We inspect storage tanks for fuel depots. Today a tank must be emptied, cleaned and freed of gas before anyone sees its floor. We want a tracked crawler that scans the floor while the tank stays full.

1. Five machines a year. This is a premium product: it must come back out every time, and price comes second.
2. Tanks are up to 24 m across and hold petrol, diesel or water up to 14 m deep. Protection is IP68.
3. It enters through a round roof manway of 750 mm, hung from one line on a davit rated for 200 kg. The lifting point is proved at 7.4 kN.
4. Floors are steel plate of 6 to 12 mm, with lap joints and patch plates up to 12 mm thick.
5. It finds metal loss on both faces of the plate, over a strip at least 350 mm wide per pass, without gaps and in steps of 60 mm or finer. It also reads plate thickness at one point.
6. It scans at 8 m/min or faster.
7. The operator sees the floor ahead and the umbilical behind. A scanning sonar looks out over the machine from at least 750 mm above the floor, and an acoustic pinger marks its position.
8. Vapour above the liquid is explosive. The machine must be dead unless submerged, and the circuits that ensure this are kept apart from all others to IEC 60079-11.
9. If power fails, it must still come out on its line.
10. Supply is 300 V DC, 1 kW, through our 100 m umbilical: 32 mm jacket, 55 mm over its chafe sleeve, with an aramid braid that takes the pull.
11. Worn floor sensors are changed without taking the tracks apart.
12. A jobbing machine shop builds it. There is no money for moulds or casting patterns, and two fitters do the assembly.

---

**What the tank asks**

A liquid depth of 14 m gives at most 1.4 bar, so all housings are rated for 2 bar and proved at 3. A floor 24 m across is 452 m². At 400 mm per pass and 9.3 m/min that is about two hours of straight driving.

**Seeing both faces of the plate**

1. *Magnetically biased eddy current.* Plain eddy currents stay near the upper face of steel. A magnetic bias makes loss on the underside visible too. Eight coils, each 56 mm long, stand at a pitch of 50 mm in two staggered rows, so neighbours overlap by 6 mm.

2. *Permanent magnets that turn off.* The bias needs about 0.38 T in two gaps of 16 mm: 2 × 0.016 × 0.38 / μ0 = 9,700 ampere-turns.
   - An electromagnet with 2,000 mm² of copper and a mean turn of 1 m would burn 1.8e-8 × 9,700² × 1 / 0.002 = 850 W of our 1,000 W.
   - Fixed magnets would hold a dead machine down.
   - So eight neodymium discs form a rotor, 80 mm across, between two mild steel poles. At 0° the poles short it; at 75° it biases the floor.

   Estimated pull is 2.3 kN on a plain floor and 7.1 kN over a 12 mm patch. Switching takes an estimated 42 N m. The worm motor and its 3:1 gears give 61 N m, 80 peak. Without power a clutch opens, and the rotor's own torque, about 27 N m, turns it back to off on a plain floor.

3. *Shoes that ride the laps.* Each coil sits in a phenolic shoe with a zirconia wear plate. Ramps of 30° rise to 13.7 mm on all four sides. A shoe moves 17 mm up and 12 mm down on its spring. The poles stand 16 mm above the floor, and bronze guard rollers stand at 15 mm.

**Moving 8.5 kN with two motors**

4. *Two tracks.* Each has its own drive, so the crawler steers by their difference in speed. Over a patch the floor load is 7.1 kN of pull and at most 1.4 kN of weight in the liquid, 8.5 kN in all. Allowing 0.2 for resistance, we need 1.7 kN. Two sprockets at 85 N m on a pitch radius of 89 mm give 1.9 kN, and 3.6 kN at the peak of 160 N m.

5. *Motors along the sides.* In line with the sprockets, two motors of 185 mm, each with its 80 mm bearing barrel, need 530 mm across the hull. Only 446 mm lies between the side plates. So each motor lies lengthwise in a sealed tube and drives through a bevel gearbox. Ratios are 30 × 2 × 3 = 180. The motor's 16 N m × 2 × 3 = 96 N m before losses in bevel and spur gears.

6. *Bearings and hub.* At peak, 1.8 kN of belt pull and a quarter of the floor load, 2.1 kN, make 2.8 kN. This acts 55.5 mm outside the outer bearing, and the bearings are 49 mm apart. That bearing carries 2.8 × 104.5 / 49 = 6.0 kN, and the output gear's 2.6 kN adds 1.7 kN at worst, against about 7.8 kN static for a 6205. The belt's own tension isn't in that sum and may use up the last 0.1 kN: it has to be worked out before release, and may call for a larger bearing and barrel. The sprocket hub sits on a 1:10 cone. With 22 kN in its screw and friction of 0.12 it holds about 175 N m without its key.

7. *Plain rollers.* Eight acetal rollers run on 20 mm stainless pins, with no bearings to seal. If they share the 8.5 kN, each sees 1,060 / (20 × 61) = 0.9 MPa.

**A tall sensor frame through a 750 mm hole**

8. *Width.* The scanner and its end drives need 446 mm. Tracks and covers add 2 × 79 mm, which makes 604 mm.

9. *The frame folds.* The sonar stands 920 mm high, so a fixed frame cannot pass. A self-locking worm motor folds the frame 90° forward. Flat in air that takes about 27 N m, and the drive gives 42 through its clutch. The clutch slips at 45 N m, which is 83 N at the top bar, 540 mm up. The left stub, 15.7 mm square, may have to take all of that torque: 45,000 / 645 = 70 MPa.

10. *Lifting.* The eye bolt sits in the rear crossmember, and two cheeks share its pull with the crossmember ahead. At 7.4 kN the rear bar's middle takes about 0.5 kN m over (60 − 16) × 20² / 6 = 2,930 mm³. That is 170 MPa in 6061-T6.

**Keeping fuel out and sparks in**

11. *Housings.* Main housing, front box and gear cases are milled from 6061 and closed with O-rings. At 3 bar the main housing's 8 mm floor, spanning 226 mm, sees about 0.435 × 0.3 × 226² / 8² = 104 MPa. Main housing, front box and both motor tubes each have a leak probe and a charging valve for nitrogen.

12. *Interlock.* Two depth sensors stand outside the housings. Their loops run by their own leads and sockets to the termination, where laminate partitions and resin part them from other cores. They hold in two contactors outside the tank.

13. *Cables.* The umbilical's braid is potted in a cone, and a rubber gland grips its jacket. Connectors are keyed by kind. The frame's leads hang in loops that the fold takes up.

**Making five a year**

- Side plates, outer plates, covers and lids: laser-cut. Hull plates are 5 mm 316.
- Housings, gear cases, frame hubs and clamps: milled from 6061.
- Shafts, pins, barrels and termination: turned. Running faces of shaft and gear pin are hardened and ground.
- Spur gears of the track drives: hobbed from 16MnCr5, case-hardened and ground.
- Sprockets, idlers and rollers: turned from acetal rod.
- Sensor frame: 316 square tube and bar, TIG welded.
- Bought: motors, bevel gearboxes, belts, magnets, cameras, sonar, pinger, converter, connectors.

**Order of assembly**

1. Build each drive: barrel, shaft, seals, gears, then motor, tube and driver board.
2. Fit drives and idlers to the side plates, and dowel these to the two front crossmembers; add sprockets, rollers, belts and outer plates.
3. Fit the rear crossmember, cheeks and eye bolt.
4. Slide in the tested main housing on its deck; add front box, frame and fold drive.
5. Fit covers and the rubber blade, which keeps sludge off the scanner. Splice, test and pot the umbilical.
6. Lift the scanner in from below, magnet off, on four M10 screws.

**Check against the brief**

1. Five a year: met, no moulds; the blade is cured over a plain curved form. Cost: not costed.
2. Depth and IP68: to be tested at 3 bar; only the main housing's floor is worked out above. Fuel: the polyurethane belts and cable splice have to be soaked in petrol and diesel, and need another material if they swell.
3. Manway: met. Folded, the hard parts need 2 × √(302² + 109²) = 642 mm; the loose leads reach about 725 mm. A 600 mm manway is out of reach. It hangs from one line, but needs a second, shackled at the front, to swing it level before it lands. Can your roof crew tend that second line? Mass: 145 kg is the budget, but a count by pieces comes nearer 165 kg because the scanner is heavy; both are under 200 kg. Lifting proof: to be tested.
4. Patches of 12 mm: met, with 2 mm left under scanner and rollers when the belts squeeze by 1 mm. The side covers are cut straight at 16 mm above the floor, which leaves 16 − 1 − 12 = 3 mm; with their full round ends they would hang at 12 mm and rub on a patch beside the track.
5. Strip: met on a flat floor, 400 mm in steps of 50 mm. To be tested beside a 12 mm lap: for up to 360 mm on its low side, the tipped crawler would hold shoes that reach 6 mm down as much as 5.5 mm off the floor. They need 6 + 5.5 = 11.5 mm and have 12, where their springs still press with 6.5 N, so they stay on the floor. But the poles then stand up to 16 + 11.5 = 27.5 mm above it, and the bias under them has to be tested. Detection: to be tested. Floors of 10 to 12 mm are biased but not saturated, so each channel is calibrated on plate of the floor's thickness. Point thickness: an ultrasonic probe, to be tested.
6. Speed: met, 1.745 rad/s × 89.1 mm = 155 mm/s, or 9.3 m/min. It turns with the magnet off.
7. View: met, two cameras, whose axes meet the floor about 1.9 m ahead of the blade and 0.9 m behind the tracks; sonar head at 850 to 920 mm. The pinger hides about 9° of its sweep; how well it marks the position is to be tested.
8. Dead unless submerged: provided for; certification to be tested. The sonar's top stands 0.6 m above the depth sensors' ports, so power may come on only above 0.06 bar of liquid. That is 1.5% of their 4 bar range: their error and the vapour's pressure must be allowed for before release, and may call for finer sensors.
9. Recovery: missed over a patch and with a raised frame, otherwise to be tested. On a plain floor the magnet lets go by itself. Over a patch the crawler must first be dragged clear. From straight above, a 200 kg davit can neither drag it nor beat 7.1 kN, so the rotor needs a spring that turns it to off there too, and no further; its torque and its room have to be worked out, and the magnet's drive may have to grow. The manway's rim must push a raised frame down against its clutch. In explosive vapour that rub must fall on a bronze bow behind the frame, whose room in the manway has to be worked out. With the line in mid-manway the rim may press only 220 mm from the pivot: 45 / 0.22 = 205 N, or 21 kg on top of up to 165 kg. That leaves the davit 14 kg for friction. A clutch of 72 N m would take 33 kg and leave it nothing.
10. Supply: met at rated load, 2 × 250 W plus about 75 W. Both tracks at peak would take 960 W plus the rest, so the controller slows them to stay within 800 W together. With 92% allowed for the converter, that draws (800 + 75) / 0.92 = 951 W. The other 49 W, at 3.3 A, allow the umbilical a loop of 4.4 Ω. What is its resistance? If higher, the 800 W must come down. The braid's hold in its cone is to be tested: what pull must it take?
11. Sensors: met; the sensor bar comes out below on four screws.
12. Shop: met for moulds and patterns. Hardening and gear grinding may have to go outside, and the two fitters need a screw press for the magnets and a jig that lets the rotor slide in.

Two more limits. In reverse at peak torque the idler fork sees 3.6 kN and about 205 MPa, which is 316's yield, so reverse is held to rated torque. Away from steel the magnet needs about 100 N m, more than its drive gives, so on the bench it is switched over a test plate.

The model below has neither the rotor's spring nor the bronze bow yet. Both hold up its release, as do the open sums on the drive bearings and the depth sensors.

design.py (build123d, millimetres) builds the pieces and their assembly, and ends with product, the parts list, where each made piece names the folder of its shop programs. Its other words: bodies: what moves as one, the first standing still; joins: how the copies of a body hold; joints: a tree, each at 0 in the pose drawn; stops: copies that meet at the end of a range; couples: gears, screws, belts and cables; followers: pushed along until they touch; rolls: how it runs on the floor; springs: their two ends; cables: drawn only; order: each copy with the way it comes from, and how far; show: about six seconds of the product at work; along: threaded on before the wire is fixed; carries: the load of its use; yearly: how many are made in a year; spec: the ratings, loads, sizes and flows of such a product; drives: what moves each axis; tools: tool points with their payload. Part 1 of 5:

FILE: design.py
"""Tracked crawler that scans the floor of a filled storage tank. x across, y to the rear, z up."""
import math
from functools import cache

from build123d import *


# ---- Standard parts
CLEAR = {3: 3.4, 4: 4.5, 5: 5.5, 6: 6.6, 8: 9, 10: 11}  # clearance holes, ISO 273 medium
PITCH = {3: 0.5, 4: 0.7, 5: 0.8, 6: 1, 8: 1.25, 10: 1.5}
CAP_HEAD = {3: (5.5, 3, 2.5), 4: (7, 4, 3), 5: (8.5, 5, 4), 6: (10, 6, 5), 8: (13, 8, 6), 10: (16, 10, 8)}  # ISO 4762: head, height, key
BUTTON_HEAD = {3: (5.7, 1.65, 2), 4: (7.6, 2.2, 2.5), 5: (9.5, 2.75, 3), 6: (10.5, 3.3, 4), 8: (14, 4.4, 5)}  # ISO 7380
SUNK_HEAD = 2.24  # ISO 10642: head over thread diameter
KEYS = {5: (5, 3, 2.3), 6: (6, 3.5, 2.8), 8: (7, 4, 3.3)}  # DIN 6885 by width: height, depth in the shaft, depth in the hub
G14 = 13.157  # ISO 228 G1/4
G14_PITCH = 1.337
G14_LENGTH = 12
SHELLS = {10: (1, 14, 8, 12), 14: (1.5, 19, 12, 17), 16: (1.5, 22, 14, 20), 18: (1.5, 24, 16, 22)}  # bulkhead connectors by thread: pitch, hexagon, nose, plug
CONNECTORS = {  # thread and insert; a plug fits only the sockets of its own kind
    "sensor": (14, "4-way, 60 V 3 A"), "motor": (14, "6-way, 60 V 3 A"), "data": (14, "12-way screened, 60 V 1.5 A"), "probe": (14, "twin coaxial"),
    "drive": (16, "4-way, 60 V 12 A"), "supply": (18, "3-way with leading earth, 600 V 12 A"), "interlock": (10, "2-way, marked blue, for intrinsically safe loops")}
PORT = {kind: d for kind, (d, _) in CONNECTORS.items()}
PORT_DEPTH = 14
PORT_WAY = 11  # for its wires
SOCKET_THREAD = 10
SOCKET_HIGH = 8
PLUG_LENGTH = 28
CORD = 2.5  # O-ring cord, squeezed 24%
GROOVE_W = 3.3
GROOVE_DEEP = 1.9
DOWEL = 8  # ISO 2338 m6
DOWEL_PRESS = 7.97
DOWEL_SLIP = 8.03
DOWEL_SLOT = (11, 8.2)  # long, wide
LEAD_IN = 0.5  # chamfer
EDGE_BREAK = 0.4  # chamfer on the cut edges of plates, lids and housings that a hand meets; cut, but not drawn
SLIP = 0.03  # comes off a shaft for a keyed fit
RUN = 0.1  # comes off a shaft for a running fit
BUSH_OVERSIZE = 0.04  # sintered bushes come so, for an H7 seat
WASHER_D = 34  # end washer of all M8 shaft ends
WASHER_T = 4
M10_WASHER = (10.5, 20, 2)  # ISO 7089: bore, outside, thickness
BONDED_SEALS = {6: (6.7, 11), 8: (8.7, 14)}  # by thread: bore, outside
BONDED_T = 1
TERMINAL = (8.5, 1.7, 20, 4.8)  # ring terminal M5: width and thickness of its palm, length, barrel
ANGLED_TERMINAL = (7.5, 12)  # its barrel stands upright: distance from the screw, height
EARTH_DEEP = 10  # blind M5 of an earth point, whose face is left bare of anodising
VALVE = (14, 5, 10, 22)  # purge valve M10 x 1: hexagon and its height, cap and its height
VALVE_WAY = 5

# ---- Hull and covers
HULL_X = 223  # inner face of a side plate
PLATE = 5
SPAN = 62  # room for the track
OUTER_X = HULL_X + PLATE + SPAN
TRACK_X = HULL_X + PLATE + SPAN / 2
COVER_T = 1.5
COVER_R = 111
COVER_Z = 123
COVER_Y = 12.5
COVER_LENGTH = 805  # between the centres of its round ends
COVER_LOW = 16  # cut straight here, to pass a patch of 12 mm beside the track
BOSS_D = 14  # welded behind each cover screw
BOSS_H = 5.5
COVER_X = OUTER_X + PLATE + BOSS_H
RIM_X = 232  # inner edge of the cover's rim
RIM_FOLD = dict(t=COVER_T, base=COVER_LENGTH, r=COVER_R - COVER_T, angle=120, leg=5, both=True)
COVER_SCREWS = [(-290 + 165 * k, COVER_Z) for k in range(4)]
SIDE_FRONT = [(330, 233, 8), (-225, 233, 8), (-250, 300, 20), (-340, 346, 20), (-442, 346, 8), (-442, 220, 10), (-502, 172, 8), (-502, 15, 90), (525, 15, 105)]  # y, z, corner radius
LEFT_EAR = [(525, 288, 10), (440, 346, 10), (330, 346, 8)]
RIGHT_EAR = [(525, 265, 10), (480, 295, 10), (330, 295, 8)]
SIDE_WINDOWS = [(35, 143, 130, 130), (-190, 150, 80, 110), (215, 125, 100, 70), (-332, 172, 90, 70), (-315, 55, 110, 44), (-440, 165, 56, 56), (475, 115, 40, 70)]  # y, z, length, height
OUTER_OUTLINE = [(-420, 80, 15), (-240, 38, 30), (310, 38, 20), (310, 182, 20), (-275, 182, 30), (-420, 130, 15)]
OUTER_WINDOWS = [(-192, 125, 95, 80), (-42, 125, 125, 80), (122, 125, 125, 80)]
WINDOW_R = 18
SPANNER_WINDOW = (-232, 106, 34, 68)  # over the jack screw's lock nut
SPANNER_R = 5
BRIDLE_AT = (-280, 290)  # a second line, shackled to both ears, swings the hanging crawler level before it lands
BRIDLE_D = 18
MID_Y = 12  # midway between the axles
BEAM_W = 20  # crossmembers
BEAM_H = 60
BEAM_Z = 190
BEAM_SCREWS = 20  # above and below the dowel
SCANNER_HALF = 130  # from the middle to each of the scanner's crossmembers
BEAM_YS = (MID_Y - SCANNER_HALF, MID_Y + SCANNER_HALF, 500)
DECK_Z = BEAM_Z + BEAM_H / 2
DECK_T = 4
DECK_HALF = 150
DECK_FRONT = -165
DECK_REAR = 300
DECK_SCREW_X = 140
DECK_WAY = (-95, 240)  # leads come up from the scanner
DECK_WAY_D = 35
DECK_WINDOW = (200, 290)  # under the main housing
GROMMET = (26, 40, 3)  # bore, diameter and thickness of its flanges
BOND_EAR = (420, 330)  # y, z of the bonding lead's screw in the left side plate
BOND_RIGHT = (495, 258)  # and inside the right one
BOND_XS = {"left side": 110, "housing": 75, "termination": -75, "right side": -110}  # all bonding leads meet on the rear crossmember

# ---- Tracks: toothed belt of 20 mm pitch, 106 teeth
BELT_PITCH = 20
BELT_W = 50
SPROCKET_TEETH = 28
WHEELBASE = 780
AXLE_Z = 105
PITCH_R = SPROCKET_TEETH * BELT_PITCH / (2 * math.pi)
LAND_R = 87.7  # inside of the belt, between its teeth
TOOTH_H = 5
GAP_R = 5.6  # pocket for a tooth in the sprocket
GUIDE_W = 10  # rib along the middle of the belt
GUIDE_R = 77
TREAD_H = 6
SPROCKET_Y = MID_Y + WHEELBASE / 2
IDLER_Y = MID_Y - WHEELBASE / 2
WHEEL_W = 48
GUIDE_SLOT = 12
GUIDE_DEEP = 7
DISH_D = 130  # recess for the sprocket's screws
DISH_DEEP = 16
IDLER_D = 2 * (LAND_R - TOOTH_H)
PIN_D = 20
ROLLER_D = 70
ROLLER_HUB = 34
ROLLER_PITCH = 120
ROLLERS = [(MID_Y + ROLLER_PITCH * (k - 1.5), AXLE_Z - IDLER_D / 2 + ROLLER_D / 2) for k in range(4)]
TENSION_Y = -258
TENSION_T = 20
TENSION_H = 35
TENSION_SCREWS = 11
TAKE_UP = 24  # travel of the idler
AXLE_END = 16  # diameter where it slides in the side plate
STAYS = [(TENSION_Y, 165), (290, 165)]  # bare pins under the upper run
FORK_W = 40
FORK_REACH = 96
FORK_FOLD = dict(t=6, base=37, r=6, angle=90, leg=104, both=True)  # bears both runs of the belt, 1.9 kN in reverse
HUB_D = 44
HUB_TAPER = 0.1  # seat of 1:10 as in DIN 1448, as wide as the shaft at its large end
HUB_DRAW = 1.5  # the shaft ends this far inside the hub, so that the end screw draws the cone tight
HUB_WASHER = (32, 8)  # diameter, thickness
HUB_FROM = 10  # from the side plate's inner face
HUB_LENGTH = 44
HUB_FLANGE = 100
HUB_FLANGE_T = 8
HUB_CIRCLE = 80
HUB_KEY = (6, 36)  # width, length
WHEEL_FROM = TRACK_X - HULL_X - WHEEL_W / 2  # from the side plate's inner face

# ---- Track drive: 30:1 planetary, 2:1 bevel, 3:1 spur
TILT = 5  # the motor tubes rise toward the front
MODULE = 2
TEETH = (66, 29, 22)  # output gear, middle gear, pinion
GEAR_W = 16
GEAR_Z = 13  # above the outside of the case's floor
BACKLASH = 0.15
MIDDLE_AT = MODULE * (TEETH[0] + TEETH[1]) / 2
PINION_AT = MIDDLE_AT + MODULE * (TEETH[1] + TEETH[2]) / 2
SHAFT_D = 25
SHAFT_COLLAR = 31
BEARING_D = 52  # 6205
BEARING_W = 15
BEARING_RING = 33.6
BEARINGS = (-76, -27)  # places along the shaft
SHAFT_SEAT = SHAFT_D + 0.01
BEARING_SEAT = BEARING_D + 0.02  # H7: the outer rings stand still and slide in
SEAL_D = 40  # DIN 3760, 25 x 40 x 7
SEAL_W = 7
SEALS_MEET = -2.6  # back to back: one keeps the oil in, the other the tank's liquid out
CIRCLIP_D = 55  # groove for DIN 472, 52 x 2
CIRCLIP_T = 2
CIRCLIP_GROOVE = 2.15
BEVEL = 80  # cube of the bevel gearbox
BEVEL_PILOT = 44
BEVEL_CIRCLE = 66
BEVEL_SHAFT = 18
BEVEL_RECESS = 60
BEVEL_INPUT_CIRCLE = 84
QUILL_D = 26
BARREL_D = 96
BARREL_WAIST = (66, 22)  # diameter, and thickness of the flange at each end
BARREL_PILOT = 60
BARREL_CIRCLE = 80
CASE_R = 70
CASE_TOP_R = 40
CASE_FLOOR = 8
CASE_H = 38
CASE_LID_T = 8
CASE_SCREWS = 12
RIM_W = 17  # rim of all sealed housings
RIM_GROOVE = 3.5  # from the inside
RIM_SCREW = 11.5  # from the inside
GEAR_HUB = 42
GEAR_NOSE = 3  # this much of the hub passes the circlip and bears on the inner ring
GEAR_HOLES = (86, 8, 22)  # for lightness: circle, count, diameter
GEAR_KEY = (8, 25)  # width, length
PINION_HUB = 34
PINION_FROM = 4
PINION_KEY = (6, 20)  # width, length
GEAR_PIN = 16
GEAR_PIN_SEAT = 7  # depth in the case
GEAR_LID_SEAT = 5  # and in the lid, which carries its other end
GEAR_BOSS = 28
GEAR_BUSH = 22
OIL_PLUG_AT = 50  # filler, above the oil's level
OIL_PLUG = (10, 1, 8)  # DIN 908 M10 x 1: thread, pitch, length
GEAR_PIN_RUNNING = GEAR_PIN - SLIP
GEAR_PIN_NECK = GEAR_PIN_SEAT + GEAR_W + 1
MOTOR_D = 56
MOTOR_LENGTH = 185
MOTOR_BOSS = 32
MOTOR_CIRCLE = 44
MOTOR_SHAFT = 12
MOTOR_FLAT = 5  # from the axis
MOTOR_REACH = 32  # length of its shaft
TUBE_D = 65
TUBE_WALL = 3  # at the seats
TUBE_LENGTH = 515
TUBE_STOCK_WALL = 3.4
TUBE_SEAT = 28  # length of each seat
TUBE_BORE = TUBE_D - 2 * TUBE_WALL
TUBE_RELIEF = (61, 11.5)  # diameter, depth: the O-ring passes the screw holes free, and meets its seat on a cone
TUBE_CONE = 30
MOUNT_D = 100
MOUNT_T = 10
SPIGOT = 24  # length inside the tube
SPIGOT_SCREW = 7
SPIGOT_GROOVE = 15
CAP_T = 12
CAP_PORT = 10  # off the axis
CAP_VALVE = (-10, -17)
MOTOR_SCREW_SEAT = 9.5
SADDLES = (105, 460)  # places along the tube
SADDLE_T = 12
SADDLE_D = 80
SADDLE_LEG = 20
SADDLE_SCREWS = (75, 92)  # below its axis
TRAY_W = 44
TRAY_DROP = 14  # below the tube's axis
TRAY_SCREWS = (15, 11)  # across, up
TRAY_LEAK = -72  # the leak probe hangs under its lower end
TRAY_FOLD = dict(t=2, base=170, r=2, angle=90, leg=14, both=False)

# ---- Circuit boards: length, width, inset of the screws, and where the plugs stand
BOARD_T = 1.6
STANDOFF = 6
DRIVER_BOARD = (150, 44, 4)
DRIVER_PLUGS = {"supply": (67, 0), "phases": (-67, 0), "sensors": (-11, 17), "bus": (24, 17), "leak": (38, 17.5)}
MAIN_BOARD = (180, 150, 5)
MAIN_BOARD_PROPS = (66, 104)  # inner standoffs, across and along
MAIN_BOARD_Y = -47
MAIN_PLUGS = {**{name: (22 * k - 66, -66) for k, name in enumerate(("right lamp", "pinger", "rear camera", "front camera", "front box", "sonar", "left lamp"))},
              **{name: (22 * k - 66, 66) for k, name in enumerate(("angle", "magnet", "inclinometer", "data", "right drive", "supply", "left drive"))},
              "fold": (-82, 14), "leak": (-82, -20), "dump": (82, 42), "enable": (82, -16)}
COIL_BOARD = (140, 80, 5)
COIL_BOARD_AT = (-5, 98)
COIL_PLUGS = {"coils": (-46, 31), "link": (62, 20), "pulser": (62, -18), "leak": (48, -34)}

# ---- Scanner: eight channels of 50 mm between the poles of a magnet that can be switched. It fits between the side plates, and comes out below
SCAN_W = 400
CHANNELS = 8
ROW_Y = 30  # two staggered rows, so that neighbouring coils overlap by 6
CHANNEL_PLACES = [((k + 0.5) * SCAN_W / CHANNELS - SCAN_W / 2, ROW_Y if k % 2 else -ROW_Y) for k in range(CHANNELS)]
ROTOR_Z = 120
ROTOR_D = 80
SLEEVE_WALL = 2
ROTOR_LENGTH = 388
MAGNETS = 8
MAGNET_LENGTH = 44
PLUG_IN = 16  # depth of a journal in the sleeve; 4 are left for the magnets' scatter and their nine glue lines
ROTOR_KEY = (8, 5, 370)  # wide, high, long: it lies in the keyways of all magnets and of both journals, midway between north and south
ROTOR_KEY_R = 32.7  # its underside
JOURNAL_SEAT = 40
JOURNAL_SPIGOT = (12, 9)  # diameter, length
JOURNAL_CIRCLE = 27  # a dowel and three screws
JOURNAL_DOWEL = 11  # depth in the journal
POLE_GAP = 16  # above the floor: 4 stay over a patch or lap of 12 mm plate
POLE_TIP = 20  # this and the next three from the rotor's axis
POLE_NECK = 56
POLE_LEG = 61
POLE_BACK = 81
POLE_HEAD = 38  # up and down
POLE_TOP = ROTOR_Z + POLE_HEAD
POLE_SHELF = 116
POLE_SCREWS = [(71, 42), (68, 105), (45, 146)]  # y, z
POLE_FOOT = (50, 8)  # wide, thick: spreads the flux over the air gap
FOOT_PITCH = 100  # of its four screws
PIN_ROOM = (18, 16.5)  # diameter, depth: a shoe's pin rises into the pole; 2 of wall stay before the rotor's bore
LINER_D = 84  # a closed can round the rotor: it keeps scale out of the gap, and guides the rotor in
LINER_WALL = 1.5
LINER_LENGTH = SCAN_W - 0.6
LINER_MOUTH = 82
POLE_BORE = LINER_D + 0.2
STRAP = (2 * POLE_NECK, 16, 12)  # long, high, thick: arches over the liner, and holds the poles apart against the rotor's pull
STRAP_X = 60
STRAP_SCREWS = 46
HARNESS_WAY = 20  # passes the plug of the coils' cable
END_T = 10
END_BUSH = 46
END_BUSH_FLANGE = (52, 3)  # diameter, thickness
END_OUTLINE = [(-157, POLE_GAP, 8), (157, POLE_GAP, 8), (157, 158, 5), (92, 158, 8), (92, 219, 12), (24, 219, 12), (24, 180, 8), (-42, 180, 10), (-42, 158, 8), (-157, 158, 5)]  # y, z, corner radius
END_WINDOW = (116, 88, 52, 60)  # y, z, length, height
HANGER = (45, 50, 35)  # across, along, high
HANGER_Z = BEAM_Z - BEAM_H / 2 - HANGER[2]
HANGER_SCREWS = 15
HANGER_X = 170  # its screw goes up into the crossmember, and a key reaches it from below, past the gap roller
SWITCH_MODULE = 2.5
SWITCH_TEETH = (54, 18)  # wheel, pinion
SWITCH_W = 10
SWITCH_X = SCAN_W / 2 + END_T + 1
SWITCH_ANGLE = 50  # of the line between their axes
SWITCH_RANGE = (-15, 75)  # off at 0; it stops short of the dead centre at 90
STOP_R = 45  # of the stop pin
DETENT = (54, 120)  # radius, angle: a ball plunger in the end plate drops into a hole of the wheel when the magnet is off
DETENT_HOLE = 6
PLUNGER = (12, 1.75, 22)  # thread, pitch, length
PLUNGER_BALL = 8
PLUNGER_GAP = 0.5  # from its nose to the wheel
WORM_HUB = 28
WORM_SHAFT = 14
WORM_SHOULDER = 2.5
WORM_KEY = (5, 16)  # width, length
WORM_WASHER = (20, 3)  # diameter, thickness; countersunk
WORM_RECESS = 2  # in the pinion, for that washer
WORM_BOX = 60
WORM_PILOT = 34
WORM_CIRCLE = 54
WORM_MOTOR = (50, 115)  # diameter, length
WORM_CLUTCH = (54, 30)  # diameter, length
WORM_GLAND = (14, 15)  # diameter, length
SWITCH_RATIO = SWITCH_TEETH[0] / SWITCH_TEETH[1]
SWITCH_CENTRES = SWITCH_MODULE * sum(SWITCH_TEETH) / 2
WORM_AT = (SWITCH_CENTRES * math.cos(math.radians(SWITCH_ANGLE)), ROTOR_Z + SWITCH_CENTRES * math.sin(math.radians(SWITCH_ANGLE)))
ANGLE_SENSOR = (64, 10, 5)  # diameter, length, thickness of its lugs
ANGLE_SCREWS = 48
ANGLE_GLAND = (9, 6)  # moulded cord grip: diameter, length
GAP_ROLLER_D = 40
GAP_ROLLER_BORE = 20
GAP_ROLLER_LIFT = POLE_GAP - 1  # they guard the poles, and leave the weight and the magnet's pull to the tracks
GAP_PIN_SEAT = 16
GAP_PIN_HEAD = (26, 3)  # diameter, thickness
GAP_ROLLER_W = 15.6
GAP_ROLLER_Y = 135
BAR_W = 120
BAR_T = 24  # also the length of the shoes' guides
BAR_SCREWS = (-15, -45)  # at each end, on the side where no shoe covers them
GUIDE_BUSH = (10.05, 12, 10)  # bore, outside, length; one at each end of a guide
GUIDE_SLOT_SIZE = (12, 10.3)  # long, wide: the second pin only keeps a shoe from turning
LEAD_WAY = 6.2
SHOE = (92, 58, 23)  # across, along, high
SOLE = (48, 14)  # ramps rise from it on all four sides, to 13.7 above the floor
RAMP_ANGLE = 30
WEAR_PLATE = (44, 11, 2.5)  # long, wide, thick
WEAR_PROUD = 1
WEAR_BEVEL = 1.3  # high: it ends inside the sole, so that no edge stands in a weld's way
COIL = (56, 18, 18)  # long, wide, high; the windings lie in its lower half
SHOE_PINS = 17.5  # from its middle
SHOE_PIN_D = 10
SHOE_PIN_PRESS = 9.97  # both pins stand in reamed holes
SHOE_PIN_SEAT = 11
SHOE_DOWEL = 45  # long; 5 stay in the bar when the shoe is down
E_CLIP = (8, 16, 1)  # DIN 6799: groove, outside, thickness
SHOE_LEAD = -18  # from its middle
FLOAT = (-12, 17)  # how far a shoe follows the floor: down where the tracks bridge a lap joint, and up further than the poles' feet let a patch come
SPRING_D = 12
SPRING_WIRE = 1.1
SPRING_FREE = 58
SPRING_COILS = 12
SPRING_SEATS = (7, 14)  # depth in the coil's body and in the bar
SHOE_TOP = WEAR_PROUD + SHOE[2]
BAR_Z = SHOE_TOP + FLOAT[1]
SHOE_PIN = BAR_T + FLOAT[1] - FLOAT[0]  # from the shoe to its clip
SPRING_LENGTH = FLOAT[1] + sum(SPRING_SEATS)  # 16 N on a flat floor; 6.5 and 30 N at the stops
JUNCTION = (20, 76, 12)  # across, along, high
HARNESS_Z = BAR_Z + BAR_T + JUNCTION[2] / 2

# ---- Main housing, on the deck. All housings are rated for 2 bar outside, 20 m of water, and proved at 3.
HOUSING = (260, 340, 80)  # across, along, high
HOUSING_Y = 25
HOUSING_FLOOR = 8
HOUSING_R = 30
HOUSING_LID_T = 10
POST_D = 12  # under the boards
POST_H = 8
EARTH_POST = (85, 125)
LID_EARTH = (20, 108)  # inside
HOUSING_BOND_Z = 55  # on its back
HOUSING_SCREWS = ([(x, s * (HOUSING[1] / 2 - RIM_W + RIM_SCREW)) for s in (1, -1) for x in (-99, -33, 33, 99)]
                  + [(s * (HOUSING[0] / 2 - RIM_W + RIM_SCREW), y) for s in (1, -1) for y in (-130, -65, 0, 65, 130)])
HOUSING_FEET = [(s * (HOUSING[0] / 2 - RIM_W / 2), y) for s in (1, -1) for y in (-95, 0, 95)]
PORT_KINDS = {"magnet": "motor", "fold": "motor", "data": "data", "supply": "supply", "left drive": "drive", "right drive": "drive"}  # all others: "sensor"
FRONT_PORTS = {name: 26 * k - 91 for k, name in enumerate([*list(MAIN_PLUGS)[:7], "fold"])}
FRONT_PORT_Z = 52
LID_PORTS = {name: (30 * k - 90, 136) for k, name in enumerate(list(MAIN_PLUGS)[7:14])}
PURGE_AT = (-80, -120)  # for the leak test and the fill of nitrogen
LEAK_PROBE = (12, 20, 8)
LEAK_AT = (-101, -95)
DEPTH_AT = (90, 70)  # the two depth sensors that allow power under liquid only; they stand outside the housing
DEPTH_D = 22
DEPTH_H = 45
DEPTH_HEX = 6  # high
HOLDER = (44, 14)  # diameter, height
HOLDER_SCREWS = 17
HOLDER_INLET = (8, 2)  # wide, deep
GUARD_D = 50
GUARD_H = 62
GUARD_SKIRT = 18  # reaches down round the holder
GUARD_SCREW_Z = 23
GUARD_TIP = (28, 14)  # diameter, height
GUARD_WINDOW = (14, 26, 42)  # four upright slots: wide, high, height of the middle
GUARD_VENT = 14  # passes the sensor's plug
INCLINOMETER = (56, 50, 58)  # across, along, high
INCLINOMETER_AT = (-25, 10)
INCLINOMETER_SCREWS = 35
CONVERTER = (117, 61, 14)  # full brick
CONVERTER_Y = 87
CONVERTER_SCREWS = (107, 51)
DUMP = (25, 38, 12)  # resistor that takes what the track motors give back
DUMP_AT = (-76, CONVERTER_Y)
DUMP_SCREWS = 15
DUMP_LUG = 2
CLIP_D = 28
CLIP_BAND = 2.5
CLIP_W = 15
CLIP_REACH = 27
SPLICE_TIE = -60  # place along it
SPLICE_TIE_R = 9.2
SPLICE_TIE_REACH = 56  # from the motor tube's axis
SPLICE = [(14, -75), (CLIP_D, -12), (CLIP_D, 12), (44, 110), (44, 135), (18, 160)]  # diameter, place along it

# ---- Front box, probe and blade
CROSSBAR = (40, 60)  # deep, high
CROSSBAR_POCKETS = [(0, 90), (107.5, 85), (-107.5, 85)]  # in its back, between the screws: place, length
CROSSBAR_POCKET = (46, 18)  # high, deep
CROSSBAR_Y = -521
CROSSBAR_TOP = 180
CROSSBAR_SCREWS = [(-489, 130), (-489, 168)]  # y, z
BOX_HALF = [(199, 0), (199, 132), (186, 180), (122, 180), (116, 205)]  # right half of its outline: x, z
BOX_R = 8
BOX_Y = -512
BOX_DEEP = 63
BOX_FLOOR = 8
BOX_LID_T = 8
BOX_FEET = (-160, -55, 55, 160)
BOX_FOOT_Y = -501
BOX_SCREWS = [(s * x, z) for s in (1, -1) for x, z in ((20, 5.5), (85, 5.5), (125, 5.5), (170, 5.5), (193.5, 30), (193.5, 86), (192, 136), (150, 174.5), (90, 199.5), (30, 199.5))]
BOX_PORTS = {"probe": 141, "front box": 165}
BOX_PORT_Y = 30
BOX_BACK_PORT = (-80, 160)
BOX_PURGE = (80, 160)
BOX_LEAK = (70, RIM_W, 35)
NAME_PLATE = (170, 122, 1.5)  # wide, high, thick
NAME_PLATE_Z = 100
PULSER = (50, 70, 22)
PULSER_AT = (125, 80)
PREAMP_D = 24
PREAMP_X = (-88, 24)  # its two ends
PREAMP_LUGS = (-72, 4)
PREAMP_OUT = 20  # in front of the crossbar
PREAMP_UP = 17  # above the crossbar's top
LUG_T = 12
LUG_SCREW_Z = 164
PROBE_X = 42
PROBE_OUT = 31  # in front of the crossbar
PROBE_D = 16
PROBE_Z = 132
PROBE_LENGTH = 52
PROBE_CLAMP = (56, 14, 26)  # wide, high, width of its nose
BLADE_W = 596
BLADE_BAR = (10, 50)  # thick, high
BLADE_BAR_Z = 100
BLADE_FOLD = dict(t=6, base=52, r=100, angle=10, leg=72, both=False)
STRIP_FOLD = dict(t=2, base=48, r=2, angle=90, leg=14, both=False)
BLADE_TOP = 147
BLADE_SCREWS = [(70 * k, 110) for k in range(-4, 5)] + [(70 * k, 129) for k in (-3, -1, 1, 3)]
BLADE_BOLTS = (-175, -35, 35, 175)
BLADE_BOLT_Z = 137
NOSE_X = 265
NOSE = (56, 17, 66)  # wide, deep, high
NOSE_Z = 120
NOSE_STEP = (8, 32)  # deep, high
NOSE_SCREWS = 16
NOSE_STOP_Z = 168

# ---- Umbilical termination
CHEEK_X = 40
CHEEK_T = 12
TERMINATION_Z = 382
TERMINATION_Y = 280  # its front face
TERMINATION_BOLTS = (334, 368)
CHEEK_OUTLINE = [(BEAM_YS[1] + BEAM_W / 2, DECK_Z - BEAM_H), (BEAM_YS[2] - BEAM_W / 2, DECK_Z - BEAM_H), (BEAM_YS[2] - BEAM_W / 2, DECK_Z), (420, DECK_Z, 20),
                 (390, 404, 22), (312, 404, 22), (312, DECK_Z, 8), (BEAM_YS[1] + BEAM_W / 2, DECK_Z)]
CHEEK_SCREWS = 18
BODY_D = 86
BODY_LENGTH = 220
BODY_MOUTH = (78, 18)  # diameter, depth
CHAMBER = ((50, 40), (42, 66))  # potted room for the splices: diameter and depth of its two steps
CHAMBER_PORTS = (26, 56)  # underneath, for the leak test and then for resin and vent
PARTITION = (40, 30, 3)  # between the power cores and each intrinsically safe loop, IEC 60079-11: its two widths, thickness
PARTITION_Y = 12
PARTITION_PLAY = 1  # to the chamber's step and end
BODY_BOND = (138, 14, 1)  # flat for the bonding lead, underneath: place, length, depth
CONE_END = 116  # of the cone in which the aramid braid is splayed and potted
JACKET_D = 32  # the umbilical without its chafe sleeve and wrap
JACKET_END = 100
CABLE_WAY = JACKET_D + 1
GLAND = (48, 14)  # rubber ring on the jacket: diameter, free length
GLAND_Z = 170
GLAND_SQUEEZE = 2
FOLLOWER_FLANGE = (64, 4)  # diameter, thickness
BOLT_DEEP = 16  # flat-bottomed; 3 of wall stay before the chamber
BODY_FLATS = (26, 116)  # from, to
BODY_RING = (150, 5, 80)  # groove: place, width, root diameter
TAIL_THREAD = 68  # M68 x 2
TAIL_PITCH = 2
TAIL_IN = 24
TAIL_BORE = 56
TAIL_NECK = 74
TAIL_NUT = (80, 45, 100)  # diameter, from, to
TAIL_D = 64
TAIL_RIB = (74, 12)  # diameter, width
TAIL_RIBS = (140, 170, 200)
TAIL_LENGTH = 220
BREAKOUT_T = 12
BREAKOUT_CIRCLE = 67
BREAKOUT_PORTS = {"data": ("data", -14, 0), "supply": ("supply", 13, 0), "left depth": ("interlock", 0, 20), "right depth": ("interlock", 0, -20)}  # kind, x, y
BREAKOUT_EARTH = (-1.5, 0)  # in its back
CORE_D = 4  # the pairs and cores behind each socket
CORE_SPREAD = 0.875  # of the sockets' distance from the axis
BREAKOUT_SEAL = 56.5  # middle diameter
UMBILICAL_D = 55
WRAP_D = 10  # spiral wrap
WRAP_PITCH = 40
WRAP_PROUD = 2
UMBILICAL_WAY = [(28, 860, 340), (150, 1060, 205), (380, 1200, 95), (620, 1255, 42), (880, 1290, 30)]  # x, y, z

# ---- Sensor frame. A motor folds it forward, and the crawler then passes a manway of 750 (30 inch).
PIVOT_Y = -425
PIVOT_Z = 272
FOLD_RANGE = (-45, 90)  # it gives way backward when it strikes something
LOCK_R = 52  # from the pivot to the stop screw
LOCK_SLOT = 14  # wide
SECTOR = (31, 57, -103)  # toothed like the magnet's wheel: inner radius, first and last angle
SECTOR_W = 8
SECTOR_SCREWS = (46, (40, -25, -85))  # radius, angles
REBATE_PLAY = 6  # the sector lies in a rebate of the left hub, which is this much wider: mm at the boss, degrees at each end
MAST_HUB_R = 64
MAST_HUB_T = 20
MAST_GAP = 2  # between each hub and its side plate
MAST_X = HULL_X - MAST_GAP - MAST_HUB_T / 2
THRUST_WASHER = (17, 30, 1)  # in that gap: bore, outside, thickness
MAST_FLOAT = MAST_GAP - THRUST_WASHER[2]  # each way, for the welded frame's scatter
FOLD_X = HULL_X - 34  # face of the fold motor
FOLD_PLATE = (84, 102, 10)  # long, high, thick
FOLD_POST_D = 16
FOLD_POSTS = (40, (-75, 0, 75))  # about the pinion: radius, angles
PIVOT_BUSH = 16
PIVOT_BORE = 10.2
PIVOT_FLANGE = (24, 3)  # diameter, thickness
MAST_FOOT = 88
STUB = 15.7  # square end inside the upright
STUB_LENGTH = 50
STUB_SCREWS = (26, 42)  # their heads pass over the side plate
MAST_TUBE = 20
MAST_WALL = 2
MAST_TOP = 822
RUNG = 15  # lower bar, square
RUNG_Z = 490
CRUSH_SLEEVE = 14
WELD_CHAMFER = 1  # at both its ends, filled and dressed flush
TIES = {"large": 9, "small": 4.2}  # radius of the bundle
UPRIGHT_TIES = {1: {450: "large", 615: "small"}, -1: {450: "large", 550: "large", 700: "large"}}  # by side and height
LOOP_TIE_X = -165  # on the top bar
SLACK_LOOP = [(0, -222, 262), (0.12, -240, 205), (0.5, -258, 155), (0.88, -266, 200), (1, -272, 290), (1, -305, 345), (1, -385, 385)]  # share of the way across, y, z
TIE_BAND = (5, 1.2)  # wide, thick
SONAR_X = 167
SONAR_OUT = 52  # in front of the top bar
SONAR_D = 76
SONAR_Z = 650
SONAR_LENGTH = 200
DOME_D = 62
DOME_H = 70
SONAR_FOOT = (44, 15)  # width, screws from its middle
RING_WALL = 6  # clamp rings of sonar and cameras
RING_W = 15
SLIT = 4.5
EAR = (22, 15)  # wide, high
RING_FILLET = 4
CAMERA_D = 70
CAMERA_LENGTH = 135
CAMERA_BACK = 45  # behind its clamp
CAMERA_LUG = 12
CAP_SEAM = (12, 1)  # where the end cap of a camera or of the sonar meets its tube: from the end, width and depth
CAMERA_PIVOT = 58  # from its axis
CAMERA_POST = (56, 7)  # diameter, thickness of its foot
CAMERA_STEM = (28, 40)  # diameter, height
CAMERA_STEP = 19
CAMERA_CHEEK = 6  # between the flats for the clamp and for its screw
CAMERA_POST_PIVOT = 32
FRONT_CAMERA_TILT = 16
REAR_CAMERA_TILT = 20
REAR_CAMERA_PAN = 18
REAR_CAMERA_X = -12
PINGER_D = 60
PINGER_H = 80
PINGER_AT = (-222, -438)
PINGER_SCREWS = [(-18, 0), (0, -18)]
PINGER_PLATE_T = 3
LAMP_X = 124
LAMP_LENGTH = 60


# ---- Sketches and features that many pieces share
UP, DOWN, CUT = (Align.CENTER, Align.CENTER, Align.MIN), (Align.CENTER, Align.CENTER, Align.MAX), Mode.SUBTRACT
X, Y, Z = Vector(1, 0, 0), Vector(0, 1, 0), Vector(0, 0, 1)


def polar(r, angle, centre=(0, 0)):
    return centre[0] + r * math.cos(math.radians(angle)), centre[1] + r * math.sin(math.radians(angle))


def circle_of(d, count, start=45, centre=(0, 0)):
    return [polar(d / 2, start + 360 * k / count, centre) for k in range(count)]


def corners(length, width, inset=0, centre=(0, 0)):
    return [(centre[0] + a * (length / 2 - inset), centre[1] + b * (width / 2 - inset)) for a in (1, -1) for b in (1, -1)]


def on(z, points):
    return [(x, y, z) for x, y in points]


def outline(points):
    """A closed outline; a third number rounds that corner."""
    with BuildSketch() as sketch:
        Polygon(*[p[:2] for p in points], align=None)
        for p in points:
            if len(p) > 2:
                fillet(sketch.vertices().sort_by_distance((*p[:2], 0))[0], p[2])
    return sketch.sketch


def section(*points):
    """Half section of a round piece through (diameter, z); a third number chamfers that corner."""
    plain, out = [Vector(p[0] / 2, p[1]) for p in points], []
    for k, p in enumerate(plain):
        near = (plain[k - 1], plain[(k + 1) % len(plain)])
        out += [p + (q - p).normalized() * points[k][2] for q in near] if len(points[k]) > 2 else [p]
    with BuildSketch(Plane.XZ) as sketch:
        Polygon(*out, align=None)
    return sketch.sketch


def ring(bore, d, z0, z1, edge=0):
    broken = (edge,) if edge else ()
    return section((bore, z0, *broken * bool(bore)), (d, z0, *broken), (d, z1, *broken), (bore, z1, *broken * bool(bore)))


def folded(t, base, r, angle, leg, both):
    """Section of a sheet whose base lies on z = 0 and whose end, or both ends, fold up."""
    centre, way = (base / 2, r + t), Vector(polar(leg, angle))
    outer, inner = ([Vector(polar(radius, a - 90, centre)) for a in (0, angle / 2, angle)] for radius in (r + t, r))
    with BuildSketch(Plane.XZ) as sketch:
        with BuildLine():
            ThreePointArc(*outer)
            Polyline(outer[2], outer[2] + way, inner[2] + way, inner[2])
            ThreePointArc(*inner)
            Polyline(inner[0], (0 if both else -base / 2, t), (0 if both else -base / 2, 0), outer[0])
        make_face()
        if both:
            mirror(about=Plane.YZ)
    return sketch.sketch


def involute(module, teeth):
    """Spur gear of 20 degrees pressure angle, with a tooth on +x."""
    pitch, alpha = module * teeth / 2, math.radians(20)
    base, root, tip = pitch * math.cos(alpha), pitch - 1.25 * module, pitch + module

    def half(r):
        a = math.acos(min(base / r, 1))
        return math.degrees((math.pi * module - BACKLASH) / (4 * pitch) + math.tan(alpha) - alpha - math.tan(a) + a)

    low = max(base, root)
    flank, edges = (low, (low + tip) / 2, tip), []
    for k in range(teeth):
        a, b = 360 * k / teeth, 360 * (k + 1) / teeth
        for side in (-1, 1):
            edges.append(Edge.make_three_point_arc(*[polar(r, a + side * half(r)) for r in flank]))
            if low > root:
                edges.append(Edge.make_line(polar(root, a + side * half(low)), polar(low, a + side * half(low))))
        edges.append(Edge.make_three_point_arc(polar(tip, a - half(tip)), polar(tip, a), polar(tip, a + half(tip))))
        edges.append(Edge.make_three_point_arc(polar(root, a + half(low)), polar(root, (a + b) / 2), polar(root, b - half(low))))
    return Face(Wire(edges))


def holes(points, way, d, depth):
    """Holes that start at points, on a face that looks along way."""
    with Locations(*[Plane(p, z_dir=way) for p in points]):
        Cylinder(d / 2, depth, align=DOWN, mode=CUT)


def sunk_holes(points, way, thread, depth):
    holes(points, way, CLEAR[thread], depth)
    with Locations(*[Plane(p, z_dir=way) for p in points]):
        Cone(CLEAR[thread] / 2, SUNK_HEAD * thread / 2, (SUNK_HEAD * thread - CLEAR[thread]) / 2, align=DOWN, mode=CUT)


def radial_holes(across, z, d, depth, count=4, start=0):
    for x, y in circle_of(across, count, start):
        holes([(x, y, z)], (x, y, 0), d, depth)


def slot(length, width):
    with BuildSketch() as sketch:
        SlotOverall(length, width)
    return sketch.sketch


def rounded(length, width, r):
    with BuildSketch() as sketch:
        RectangleRounded(length, width, r)
    return sketch.sketch


def hexagon(flats):
    with BuildSketch() as sketch:
        RegularPolygon(flats / 2, 6, major_radius=False)
    return sketch.sketch


def shaft_keyway(d, key, z):
    extrude(Plane((d / 2 - KEYS[key[0]][1], 0, z), Z, X) * slot(key[1], key[0]), key[0], mode=CUT)


def hub_keyway(bore, key, z0, z1):
    with Locations((0, 0, z0)):
        Box(bore / 2 + KEYS[key[0]][2], key[0], z1 - z0, align=(Align.MIN, Align.CENTER, Align.MIN), mode=CUT)


def cord_groove(shape, z, way=1):
    """O-ring groove in the face at z; shape(grow) is its middle line, grown outward."""
    with BuildSketch(Plane.XY.offset(z)) as groove:
        add(shape(GROOVE_W / 2))
        add(shape(-GROOVE_W / 2), mode=CUT)
    extrude(groove.sketch, -way * GROOVE_DEEP, mode=CUT)


def disc(d):
    with BuildSketch() as sketch:
        Circle(d / 2)
    return sketch.sketch


# ---- Hull and covers
def on_drive(points):
    """From the drive's own plane, whose origin is the sprocket's axis, to the side plate's."""
    return [(SPROCKET_Y + (v := Vector(p).rotate(Axis.Z, -TILT)).X, AXLE_Z + v.Y) for p in points]


BARREL_SCREWS = circle_of(BARREL_CIRCLE, 6, 30)
BEVEL_SCREWS = circle_of(BEVEL_CIRCLE, 4, centre=(0, PINION_AT))
SADDLE_HOLES = on_drive([(-BEVEL / 2 - at, PINION_AT - drop) for at in SADDLES for drop in SADDLE_SCREWS])
TENSION_HOLES = [(TENSION_Y, AXLE_Z + s * TENSION_SCREWS) for s in (1, -1)]
BEAM_HOLES = [(y, BEAM_Z + s * BEAM_SCREWS) for y in BEAM_YS for s in (1, -1)]
FOLD_AT = (PIVOT_Y + SWITCH_CENTRES, PIVOT_Z)
FOLD_POST_PLACES = [polar(FOLD_POSTS[0], a) for a in FOLD_POSTS[1]]
FOLD_HOLES = [(FOLD_AT[0] + y, FOLD_AT[1] + z) for y, z in FOLD_POST_PLACES]


def side_plate(ear, bond, inner, posts=()):
    """inner: the face that looks at the scanner, which passes the screw heads there."""
    spare = math.degrees((LOCK_SLOT - CAP_HEAD[8][0]) / 2 / LOCK_R)
    with BuildPart() as plate:
        with BuildSketch():
            add(outline(SIDE_FRONT + ear))
            for y, z, length, height in SIDE_WINDOWS:
                with Locations((y, z)):
                    RectangleRounded(length, height, WINDOW_R, mode=CUT)
            with Locations((IDLER_Y, AXLE_Z)):
                SlotCenterToCenter(TAKE_UP, AXLE_END + 0.3, mode=CUT)
            with Locations((BEAM_YS[0], BEAM_Z)):  # the middle dowel locates the plate; this one only keeps it from turning
                SlotOverall(*DOWEL_SLOT, mode=CUT)
            # the head of the frame's stop screw runs here; the slot's ends are its stops
            SlotArc(CenterArc((PIVOT_Y, PIVOT_Z), LOCK_R, FOLD_RANGE[0] + spare, FOLD_RANGE[1] - FOLD_RANGE[0] - 2 * spare, mode=Mode.PRIVATE), LOCK_SLOT, mode=CUT)
        extrude(amount=PLATE)
        holes(on(PLATE, [(SPROCKET_Y, AXLE_Z)]), Z, BARREL_PILOT + 0.3, PLATE)
        holes(on(PLATE, on_drive(BARREL_SCREWS + BEVEL_SCREWS) + STAYS + TENSION_HOLES + CROSSBAR_SCREWS + list(posts)), Z, CLEAR[6], PLATE)
        sunk_holes(on(inner, ROLLERS), Z if inner else -Z, 6, PLATE)
        holes(on(PLATE, SADDLE_HOLES), Z, CLEAR[5], PLATE)
        holes(on(PLATE, BEAM_HOLES), Z, CLEAR[8], PLATE)
        holes(on(PLATE, [(y, BEAM_Z) for y in BEAM_YS[1:]]), Z, DOWEL_SLIP, PLATE)
        holes(on(PLATE, [BRIDLE_AT]), Z, BRIDLE_D, PLATE)
        holes(on(PLATE, [(PIVOT_Y, PIVOT_Z)]), Z, PIVOT_BUSH, PLATE)
        holes(on(PLATE, [bond]), Z, 5, PLATE)
    return plate.part


def make_left_side_plate():
    return side_plate(LEFT_EAR, BOND_EAR, 0, FOLD_HOLES)


def make_right_side_plate():
    return side_plate(RIGHT_EAR, BOND_RIGHT, PLATE)


def make_outer_plate():
    with BuildPart() as plate:
        with BuildSketch():
            add(outline(OUTER_OUTLINE))
            for y, z, length, height in OUTER_WINDOWS:
                with Locations((y, z)):
                    RectangleRounded(length, height, WINDOW_R, mode=CUT)
            with Locations(SPANNER_WINDOW[:2]):
                RectangleRounded(*SPANNER_WINDOW[2:], SPANNER_R, mode=CUT)
            with Locations((IDLER_Y, AXLE_Z)):
                SlotCenterToCenter(TAKE_UP, PIN_D + 0.2, mode=CUT)
        extrude(amount=PLATE)
        holes(on(PLATE, ROLLERS + STAYS + TENSION_HOLES), Z, CLEAR[6], PLATE)
        holes(on(PLATE, COVER_SCREWS), Z, 5, PLATE)
    return plate.part


def make_cover_plate():
    with BuildPart() as plate:
        with BuildSketch():
            with Locations((COVER_Y, COVER_Z)):
                SlotCenterToCenter(COVER_LENGTH, 2 * COVER_R)
            with Locations((COVER_Y, COVER_LOW)):
                Rectangle(2 * COVER_LENGTH, COVER_R, align=(Align.CENTER, Align.MAX), mode=CUT)
        extrude(amount=COVER_T)
        holes(on(COVER_T, COVER_SCREWS), Z, CLEAR[5], COVER_T)
    return plate.part


def make_cover_rim():
    with BuildPart() as rim:
        extrude(folded(**RIM_FOLD), (COVER_X - RIM_X) / 2, both=True)
    return rim.part


def make_cover_boss():
    with BuildPart() as boss:
        revolve(ring(CLEAR[5], BOSS_D, 0, BOSS_H))
    return boss.part


def make_crossmember():
    """One drilling pattern serves all three places."""
    with BuildPart() as beam:
        Box(2 * HULL_X, BEAM_W, BEAM_H)
        for s in (1, -1):
            holes([(s * HULL_X, 0, z * BEAM_SCREWS) for z in (1, -1)], s * X, 8, 22)
            holes([(s * HULL_X, 0, 0)], s * X, DOWEL_PRESS, 17)
            holes([(s * HANGER_X, 0, -BEAM_H / 2)], -Z, 10, 30)
            holes([(s * DECK_SCREW_X, 0, BEAM_H / 2)], Z, 6, 17)
            holes([(s * (CHEEK_X + CHEEK_T / 2), BEAM_W / 2, z * CHEEK_SCREWS) for z in (1, -1)], Y, CLEAR[8], BEAM_W)
        holes([(x, 0, BEAM_H / 2) for x in BOND_XS.values()], Z, 5, 12)
        holes([(0, BEAM_W / 2, 0)], Y, 16, BEAM_W)  # M16 for the tow eye
    return beam.part


DECK_SCREWS = [(s * DECK_SCREW_X, y) for s in (1, -1) for y in BEAM_YS[:2]]


def make_deck_plate():
    with BuildPart() as deck:
        with BuildSketch(), Locations((0, (DECK_FRONT + DECK_REAR) / 2)):
            RectangleRounded(2 * DECK_HALF, DECK_REAR - DECK_FRONT, 15)
        extrude(amount=DECK_T)
        extrude(Pos(0, HOUSING_Y) * rounded(*DECK_WINDOW, WINDOW_R), DECK_T, mode=CUT)
        holes(on(DECK_T, DECK_SCREWS + [(x, HOUSING_Y + y) for x, y in HOUSING_FEET]), Z, CLEAR[6], DECK_T)
        holes(on(DECK_T, [DECK_WAY]), Z, DECK_WAY_D, DECK_T)
    return deck.part


# ---- Tracks
def belt_point(s, r):
    """The point s along the belt's pitch line from the top of the idler, r from the line between the axles."""
    half = WHEELBASE + math.pi * PITCH_R
    sign, s = (1, s % half) if s % (2 * half) < half else (-1, s % half)
    x, y = (s - WHEELBASE / 2, r) if s < WHEELBASE else polar(r, 90 - math.degrees((s - WHEELBASE) / PITCH_R), (WHEELBASE / 2, 0))
    return sign * x, sign * y


def make_track_belt():  # its teeth are round like the sprocket's gaps, and drawn with straight flanks
    teeth = 2 * WHEELBASE // BELT_PITCH + SPROCKET_TEETH
    tooth = [(-5, LAND_R), (-2, LAND_R - TOOTH_H), (2, LAND_R - TOOTH_H), (5, LAND_R)]
    rib = [(-8, AXLE_Z - TREAD_H), (-6, AXLE_Z), (6, AXLE_Z), (8, AXLE_Z - TREAD_H)]
    with BuildPart() as belt:
        outside, inside = (Wire.make_polygon([belt_point(k * BELT_PITCH + s + math.radians(TILT) * PITCH_R, r) for k in range(teeth) for s, r in form]) for form in (rib, tooth))
        extrude(Pos(0, 0, -BELT_W / 2) * Face(outside, [inside]), BELT_W, dir=Z)
        with BuildSketch():  # the guide that keeps it on its wheels
            SlotCenterToCenter(WHEELBASE, 2 * LAND_R + 4)
            SlotCenterToCenter(WHEELBASE, 2 * GUIDE_R, mode=CUT)
        extrude(amount=GUIDE_W / 2, both=True)
    return belt.part


def guide_groove(d, root):
    return ring(root, d + 2, -GUIDE_SLOT / 2, GUIDE_SLOT / 2)


HUB_SEAT = HUB_FROM + HUB_FLANGE_T - WHEEL_FROM
HUB_SCREWS = circle_of(HUB_CIRCLE, 6, 30)


def make_sprocket():
    half, d = WHEEL_W / 2, 2 * LAND_R
    with BuildPart() as sprocket:
        revolve(section((HUB_D, HUB_SEAT - half, LEAD_IN), (HUB_FLANGE + 1, HUB_SEAT - half), (HUB_FLANGE + 1, -half), (d, -half, 1), (d, half, 1),
                        (DISH_D, half), (DISH_D, half - DISH_DEEP), (HUB_D, half - DISH_DEEP)))
        revolve(guide_groove(d, IDLER_D - 2 * GUIDE_DEEP), mode=CUT)
        holes(on(half, circle_of(d, SPROCKET_TEETH, 0)), Z, 2 * GAP_R, WHEEL_W)
        holes(on(half, HUB_SCREWS), Z, CLEAR[6], WHEEL_W)
    return sprocket.part


def cone_at(z):
    """Diameter of the hub's seat, z from its large end."""
    return SHAFT_D - z * HUB_TAPER


HUB_BORE = cone_at(HUB_LENGTH / 2)  # where the key is measured


def make_sprocket_hub():
    with BuildPart() as hub:
        revolve(section((cone_at(0), 0, LEAD_IN), (HUB_FLANGE, 0, LEAD_IN), (HUB_FLANGE, HUB_FLANGE_T, LEAD_IN), (HUB_D - RUN, HUB_FLANGE_T),
                        (HUB_D - RUN, HUB_LENGTH, 1), (cone_at(HUB_LENGTH), HUB_LENGTH, LEAD_IN)))
        hub_keyway(HUB_BORE, HUB_KEY, 0, HUB_LENGTH)
        holes(on(HUB_FLANGE_T, HUB_SCREWS), Z, 6, HUB_FLANGE_T)
    return hub.part

def make_hub_washer():
    with BuildPart() as washer:
        revolve(ring(CLEAR[10], HUB_WASHER[0], 0, HUB_WASHER[1], LEAD_IN))
    return washer.part


def make_idler():
    with BuildPart() as idler:
        revolve(ring(PIN_D, IDLER_D, -WHEEL_W / 2, WHEEL_W / 2, 1))
        revolve(guide_groove(IDLER_D, IDLER_D - 2 * GUIDE_DEEP), mode=CUT)
    return idler.part


def make_road_roller():
    tread, hub = WHEEL_W / 2, SPAN / 2 - 0.5
    with BuildPart() as roller:
        revolve(ring(PIN_D, ROLLER_HUB, -hub, hub, LEAD_IN))
        revolve(section((ROLLER_HUB, -tread), (ROLLER_D, -tread, 1), (ROLLER_D, tread, 1), (ROLLER_HUB, tread)))
        revolve(guide_groove(ROLLER_D, ROLLER_D - 2 * GUIDE_DEEP), mode=CUT)
    return roller.part


def make_roller_pin():
    with BuildPart() as pin:
        revolve(ring(0, PIN_D - RUN, 0, SPAN, 1))
        holes([(0, 0, SPAN)], Z, 6, 16)
        holes([(0, 0, 0)], -Z, 6, 16)
    return pin.part


def make_idler_axle():
    with BuildPart() as axle:
        revolve(section((0, 0.5), (AXLE_END, 0.5, LEAD_IN), (AXLE_END, PLATE), (PIN_D - RUN, PLATE), (PIN_D - RUN, SPAN + 2 * PLATE, 1), (0, SPAN + 2 * PLATE)))
        holes([(0, 0, 0.5)], -Z, 8, 22)
    return axle.part


def make_idler_fork():
    side = FORK_FOLD["base"] / 2 + FORK_FOLD["r"] + FORK_FOLD["t"]
    with BuildPart() as fork:
        extrude(folded(**FORK_FOLD), FORK_W / 2, both=True)
        holes([(side, 0, FORK_REACH)], X, PIN_D + 0.25, 2 * side)
    return fork.part


def make_tension_block():
    with BuildPart() as block:
        Box(SPAN, TENSION_T, TENSION_H)
        holes([(0, TENSION_T / 2, 0)], Y, 10, TENSION_T)
        for s in (1, -1):
            holes([(s * SPAN / 2, 0, z * TENSION_SCREWS) for z in (1, -1)], s * X, 6, 16)
    return block.part


def make_end_washer():
    with BuildPart() as washer:
        revolve(ring(CLEAR[8], WASHER_D, 0, WASHER_T, LEAD_IN))
    return washer.part


# ---- Track drive
SHAFT_IN, SHAFT_OUT = 0.5 - BEVEL - GEAR_Z - GEAR_W, HUB_FROM + HUB_LENGTH - HUB_DRAW
CONE_FROM = HUB_FROM - (SHAFT_SEAT - SHAFT_D) / HUB_TAPER
GEAR_KEY_Z, HUB_KEY_Z = (SHAFT_IN + BEARINGS[0]) / 2, (HUB_FROM + SHAFT_OUT) / 2


def make_drive_shaft():
    """From bar that is tempered to 800 MPa; the land of the lip seals is hardened and ground."""
    seat = SHAFT_SEAT
    with BuildPart() as shaft:
        revolve(section((0, SHAFT_IN), (SHAFT_D - SLIP, SHAFT_IN, 1), (SHAFT_D - SLIP, BEARINGS[0] - 1), (seat, BEARINGS[0]), (seat, BEARINGS[0] + BEARING_W),
                        (SHAFT_COLLAR, BEARINGS[0] + BEARING_W), (SHAFT_COLLAR, BEARINGS[1]), (seat, BEARINGS[1]), (seat, CONE_FROM),
                        (cone_at(SHAFT_OUT - HUB_FROM), SHAFT_OUT, 1), (0, SHAFT_OUT)))
        shaft_keyway(SHAFT_D, GEAR_KEY, GEAR_KEY_Z)
        shaft_keyway(HUB_BORE, HUB_KEY, HUB_KEY_Z)
        holes([(0, 0, SHAFT_OUT)], Z, 10, 27)
        holes([(0, 0, SHAFT_IN)], -Z, 8, 22)
    return shaft.part


def make_bearing_barrel():
    back, floor, pilot = -BEVEL - 5, BEARINGS[1] + BEARING_W, BARREL_PILOT - RUN / 2
    with BuildPart() as barrel:
        revolve(section((BEARING_SEAT, back, LEAD_IN), (pilot, back, LEAD_IN), (pilot, -BEVEL), (BARREL_D, -BEVEL, 1), (BARREL_D, 0, 1), (pilot, 0), (pilot, PLATE, LEAD_IN),
                        (SEAL_D, PLATE, LEAD_IN), (SEAL_D, SEALS_MEET - SEAL_W), (SEAL_D - 3, SEALS_MEET - SEAL_W), (SEAL_D - 3, floor), (BEARING_SEAT, floor)))
        revolve(ring(BARREL_WAIST[0], BARREL_D + 1, BARREL_WAIST[1] - BEVEL, -BARREL_WAIST[1]), mode=CUT)
        revolve(ring(BEARING_D - 1, CIRCLIP_D, BEARINGS[0] - CIRCLIP_GROOVE, BEARINGS[0]), mode=CUT)
        holes(on(0, BARREL_SCREWS), Z, 6, 18)
        holes(on(-BEVEL, BARREL_SCREWS), -Z, 6, 18)
    return barrel.part


def two_circles(large, small, reach):
    """The outline round two circles; the small one lies reach along +y."""
    lean = math.degrees(math.asin((large - small) / reach))
    low, high = ([polar(r, a, (0, y)) for a in (lean, turn, 180 - lean)] for r, y, turn in ((large, 0, -90), (small, reach, 90)))
    with BuildSketch() as sketch:
        with BuildLine():
            ThreePointArc(*low)
            Line(low[2], high[2])
            ThreePointArc(*high)
            Line(high[0], low[0])
        make_face()
    return sketch.sketch


def pear(grow):
    """The room round the three gears, grown outward."""
    return two_circles(CASE_R + grow, CASE_TOP_R + grow, PINION_AT)


def case_screws():
    line = pear(RIM_SCREW).wire()
    start = line.param_at_point((0, -CASE_R - RIM_SCREW, 0))
    return [tuple(line.position_at((start + k / CASE_SCREWS) % 1))[:2] for k in range(CASE_SCREWS)]


PILOT_RINGS = {"barrel": (BARREL_PILOT + 6.5, 0), "bevel": (BEVEL_PILOT + 6.5, PINION_AT)}  # middle diameter, place
GEAR_BOSS_TOP = GEAR_Z - 0.5


def make_gear_case():
    with BuildPart() as case:
        extrude(pear(RIM_W), CASE_H)
        extrude(Pos(0, 0, CASE_FLOOR) * pear(0), CASE_H, mode=CUT)
        extrude(Pos(0, MIDDLE_AT) * disc(GEAR_BOSS), GEAR_BOSS_TOP)
        cord_groove(lambda grow: pear(RIM_GROOVE + grow), CASE_H)
        for d, y in PILOT_RINGS.values():
            cord_groove(lambda grow: Pos(0, y) * disc(d + 2 * grow), 0, -1)
        holes([(0, 0, CASE_FLOOR)], Z, BARREL_PILOT, CASE_FLOOR)
        holes([(0, PINION_AT, CASE_FLOOR)], Z, BEVEL_PILOT, CASE_FLOOR)
        holes([(0, MIDDLE_AT, GEAR_BOSS_TOP)], Z, GEAR_PIN, GEAR_PIN_SEAT)
        holes([(0, MIDDLE_AT, GEAR_BOSS_TOP)], Z, CLEAR[8], GEAR_BOSS_TOP)
        holes(on(CASE_FLOOR, BARREL_SCREWS + BEVEL_SCREWS), Z, CLEAR[6], CASE_FLOOR)
        holes(on(CASE_H, case_screws()), Z, 5, 14)
    return case.part


def make_gear_lid():
    with BuildPart() as lid:
        extrude(pear(RIM_W), CASE_LID_T)
        holes(on(CASE_LID_T, case_screws()), Z, CLEAR[5], CASE_LID_T)
        holes([(0, OIL_PLUG_AT, CASE_LID_T)], Z, OIL_PLUG[0], CASE_LID_T)
        holes([(0, MIDDLE_AT, 0)], -Z, GEAR_PIN, GEAR_LID_SEAT)
    return lid.part


def spur_gear(module, teeth, width, bore, hub=0, hub_length=0, key=None):
    """Teeth from z = 0 up; the hub below them."""
    with BuildPart() as gear:
        extrude(involute(module, teeth), width, dir=Z)
        if hub:
            revolve(section((0, -hub_length), (hub, -hub_length, LEAD_IN), (hub, 0), (0, 0)))
        revolve(section((0, -hub_length), (bore + 2 * LEAD_IN, -hub_length), (bore, LEAD_IN - hub_length), (bore, width - LEAD_IN), (bore + 2 * LEAD_IN, width), (0, width)), mode=CUT)
        if key:
            hub_keyway(bore, key, -hub_length, width)
    return gear.part


def make_output_gear():
    hub = GEAR_Z + BEVEL + BEARINGS[0]
    with BuildPart() as gear:
        add(spur_gear(MODULE, TEETH[0], GEAR_W, SHAFT_D, GEAR_HUB, hub, GEAR_KEY))
        revolve(ring(SHAFT_COLLAR, GEAR_HUB + 1, -hub, GEAR_NOSE - hub), mode=CUT)
        holes(on(GEAR_W, circle_of(*GEAR_HOLES[:2], 22.5)), Z, GEAR_HOLES[2], GEAR_W)
    return gear.part


def make_middle_gear():
    return spur_gear(MODULE, TEETH[1], GEAR_W, GEAR_BUSH)


def make_drive_pinion():
    return spur_gear(MODULE, TEETH[2], GEAR_W, BEVEL_SHAFT, PINION_HUB, GEAR_Z - PINION_FROM, PINION_KEY)


GEAR_PIN_COLLAR = CASE_H - 0.5 - GEAR_BOSS_TOP + GEAR_PIN_SEAT  # its top
GEAR_PIN_END = GEAR_PIN_COLLAR + GEAR_LID_SEAT - 0.5


def make_gear_pin():
    d, neck = GEAR_PIN_RUNNING, GEAR_PIN_NECK
    with BuildPart() as pin:
        revolve(section((0, 0), (d, 0, LEAD_IN), (d, neck), (GEAR_BOSS, neck), (GEAR_BOSS, GEAR_PIN_COLLAR, LEAD_IN), (d, GEAR_PIN_COLLAR), (d, GEAR_PIN_END, LEAD_IN), (0, GEAR_PIN_END)))
        holes([(0, 0, 0)], -Z, 8, 20)
    return pin.part
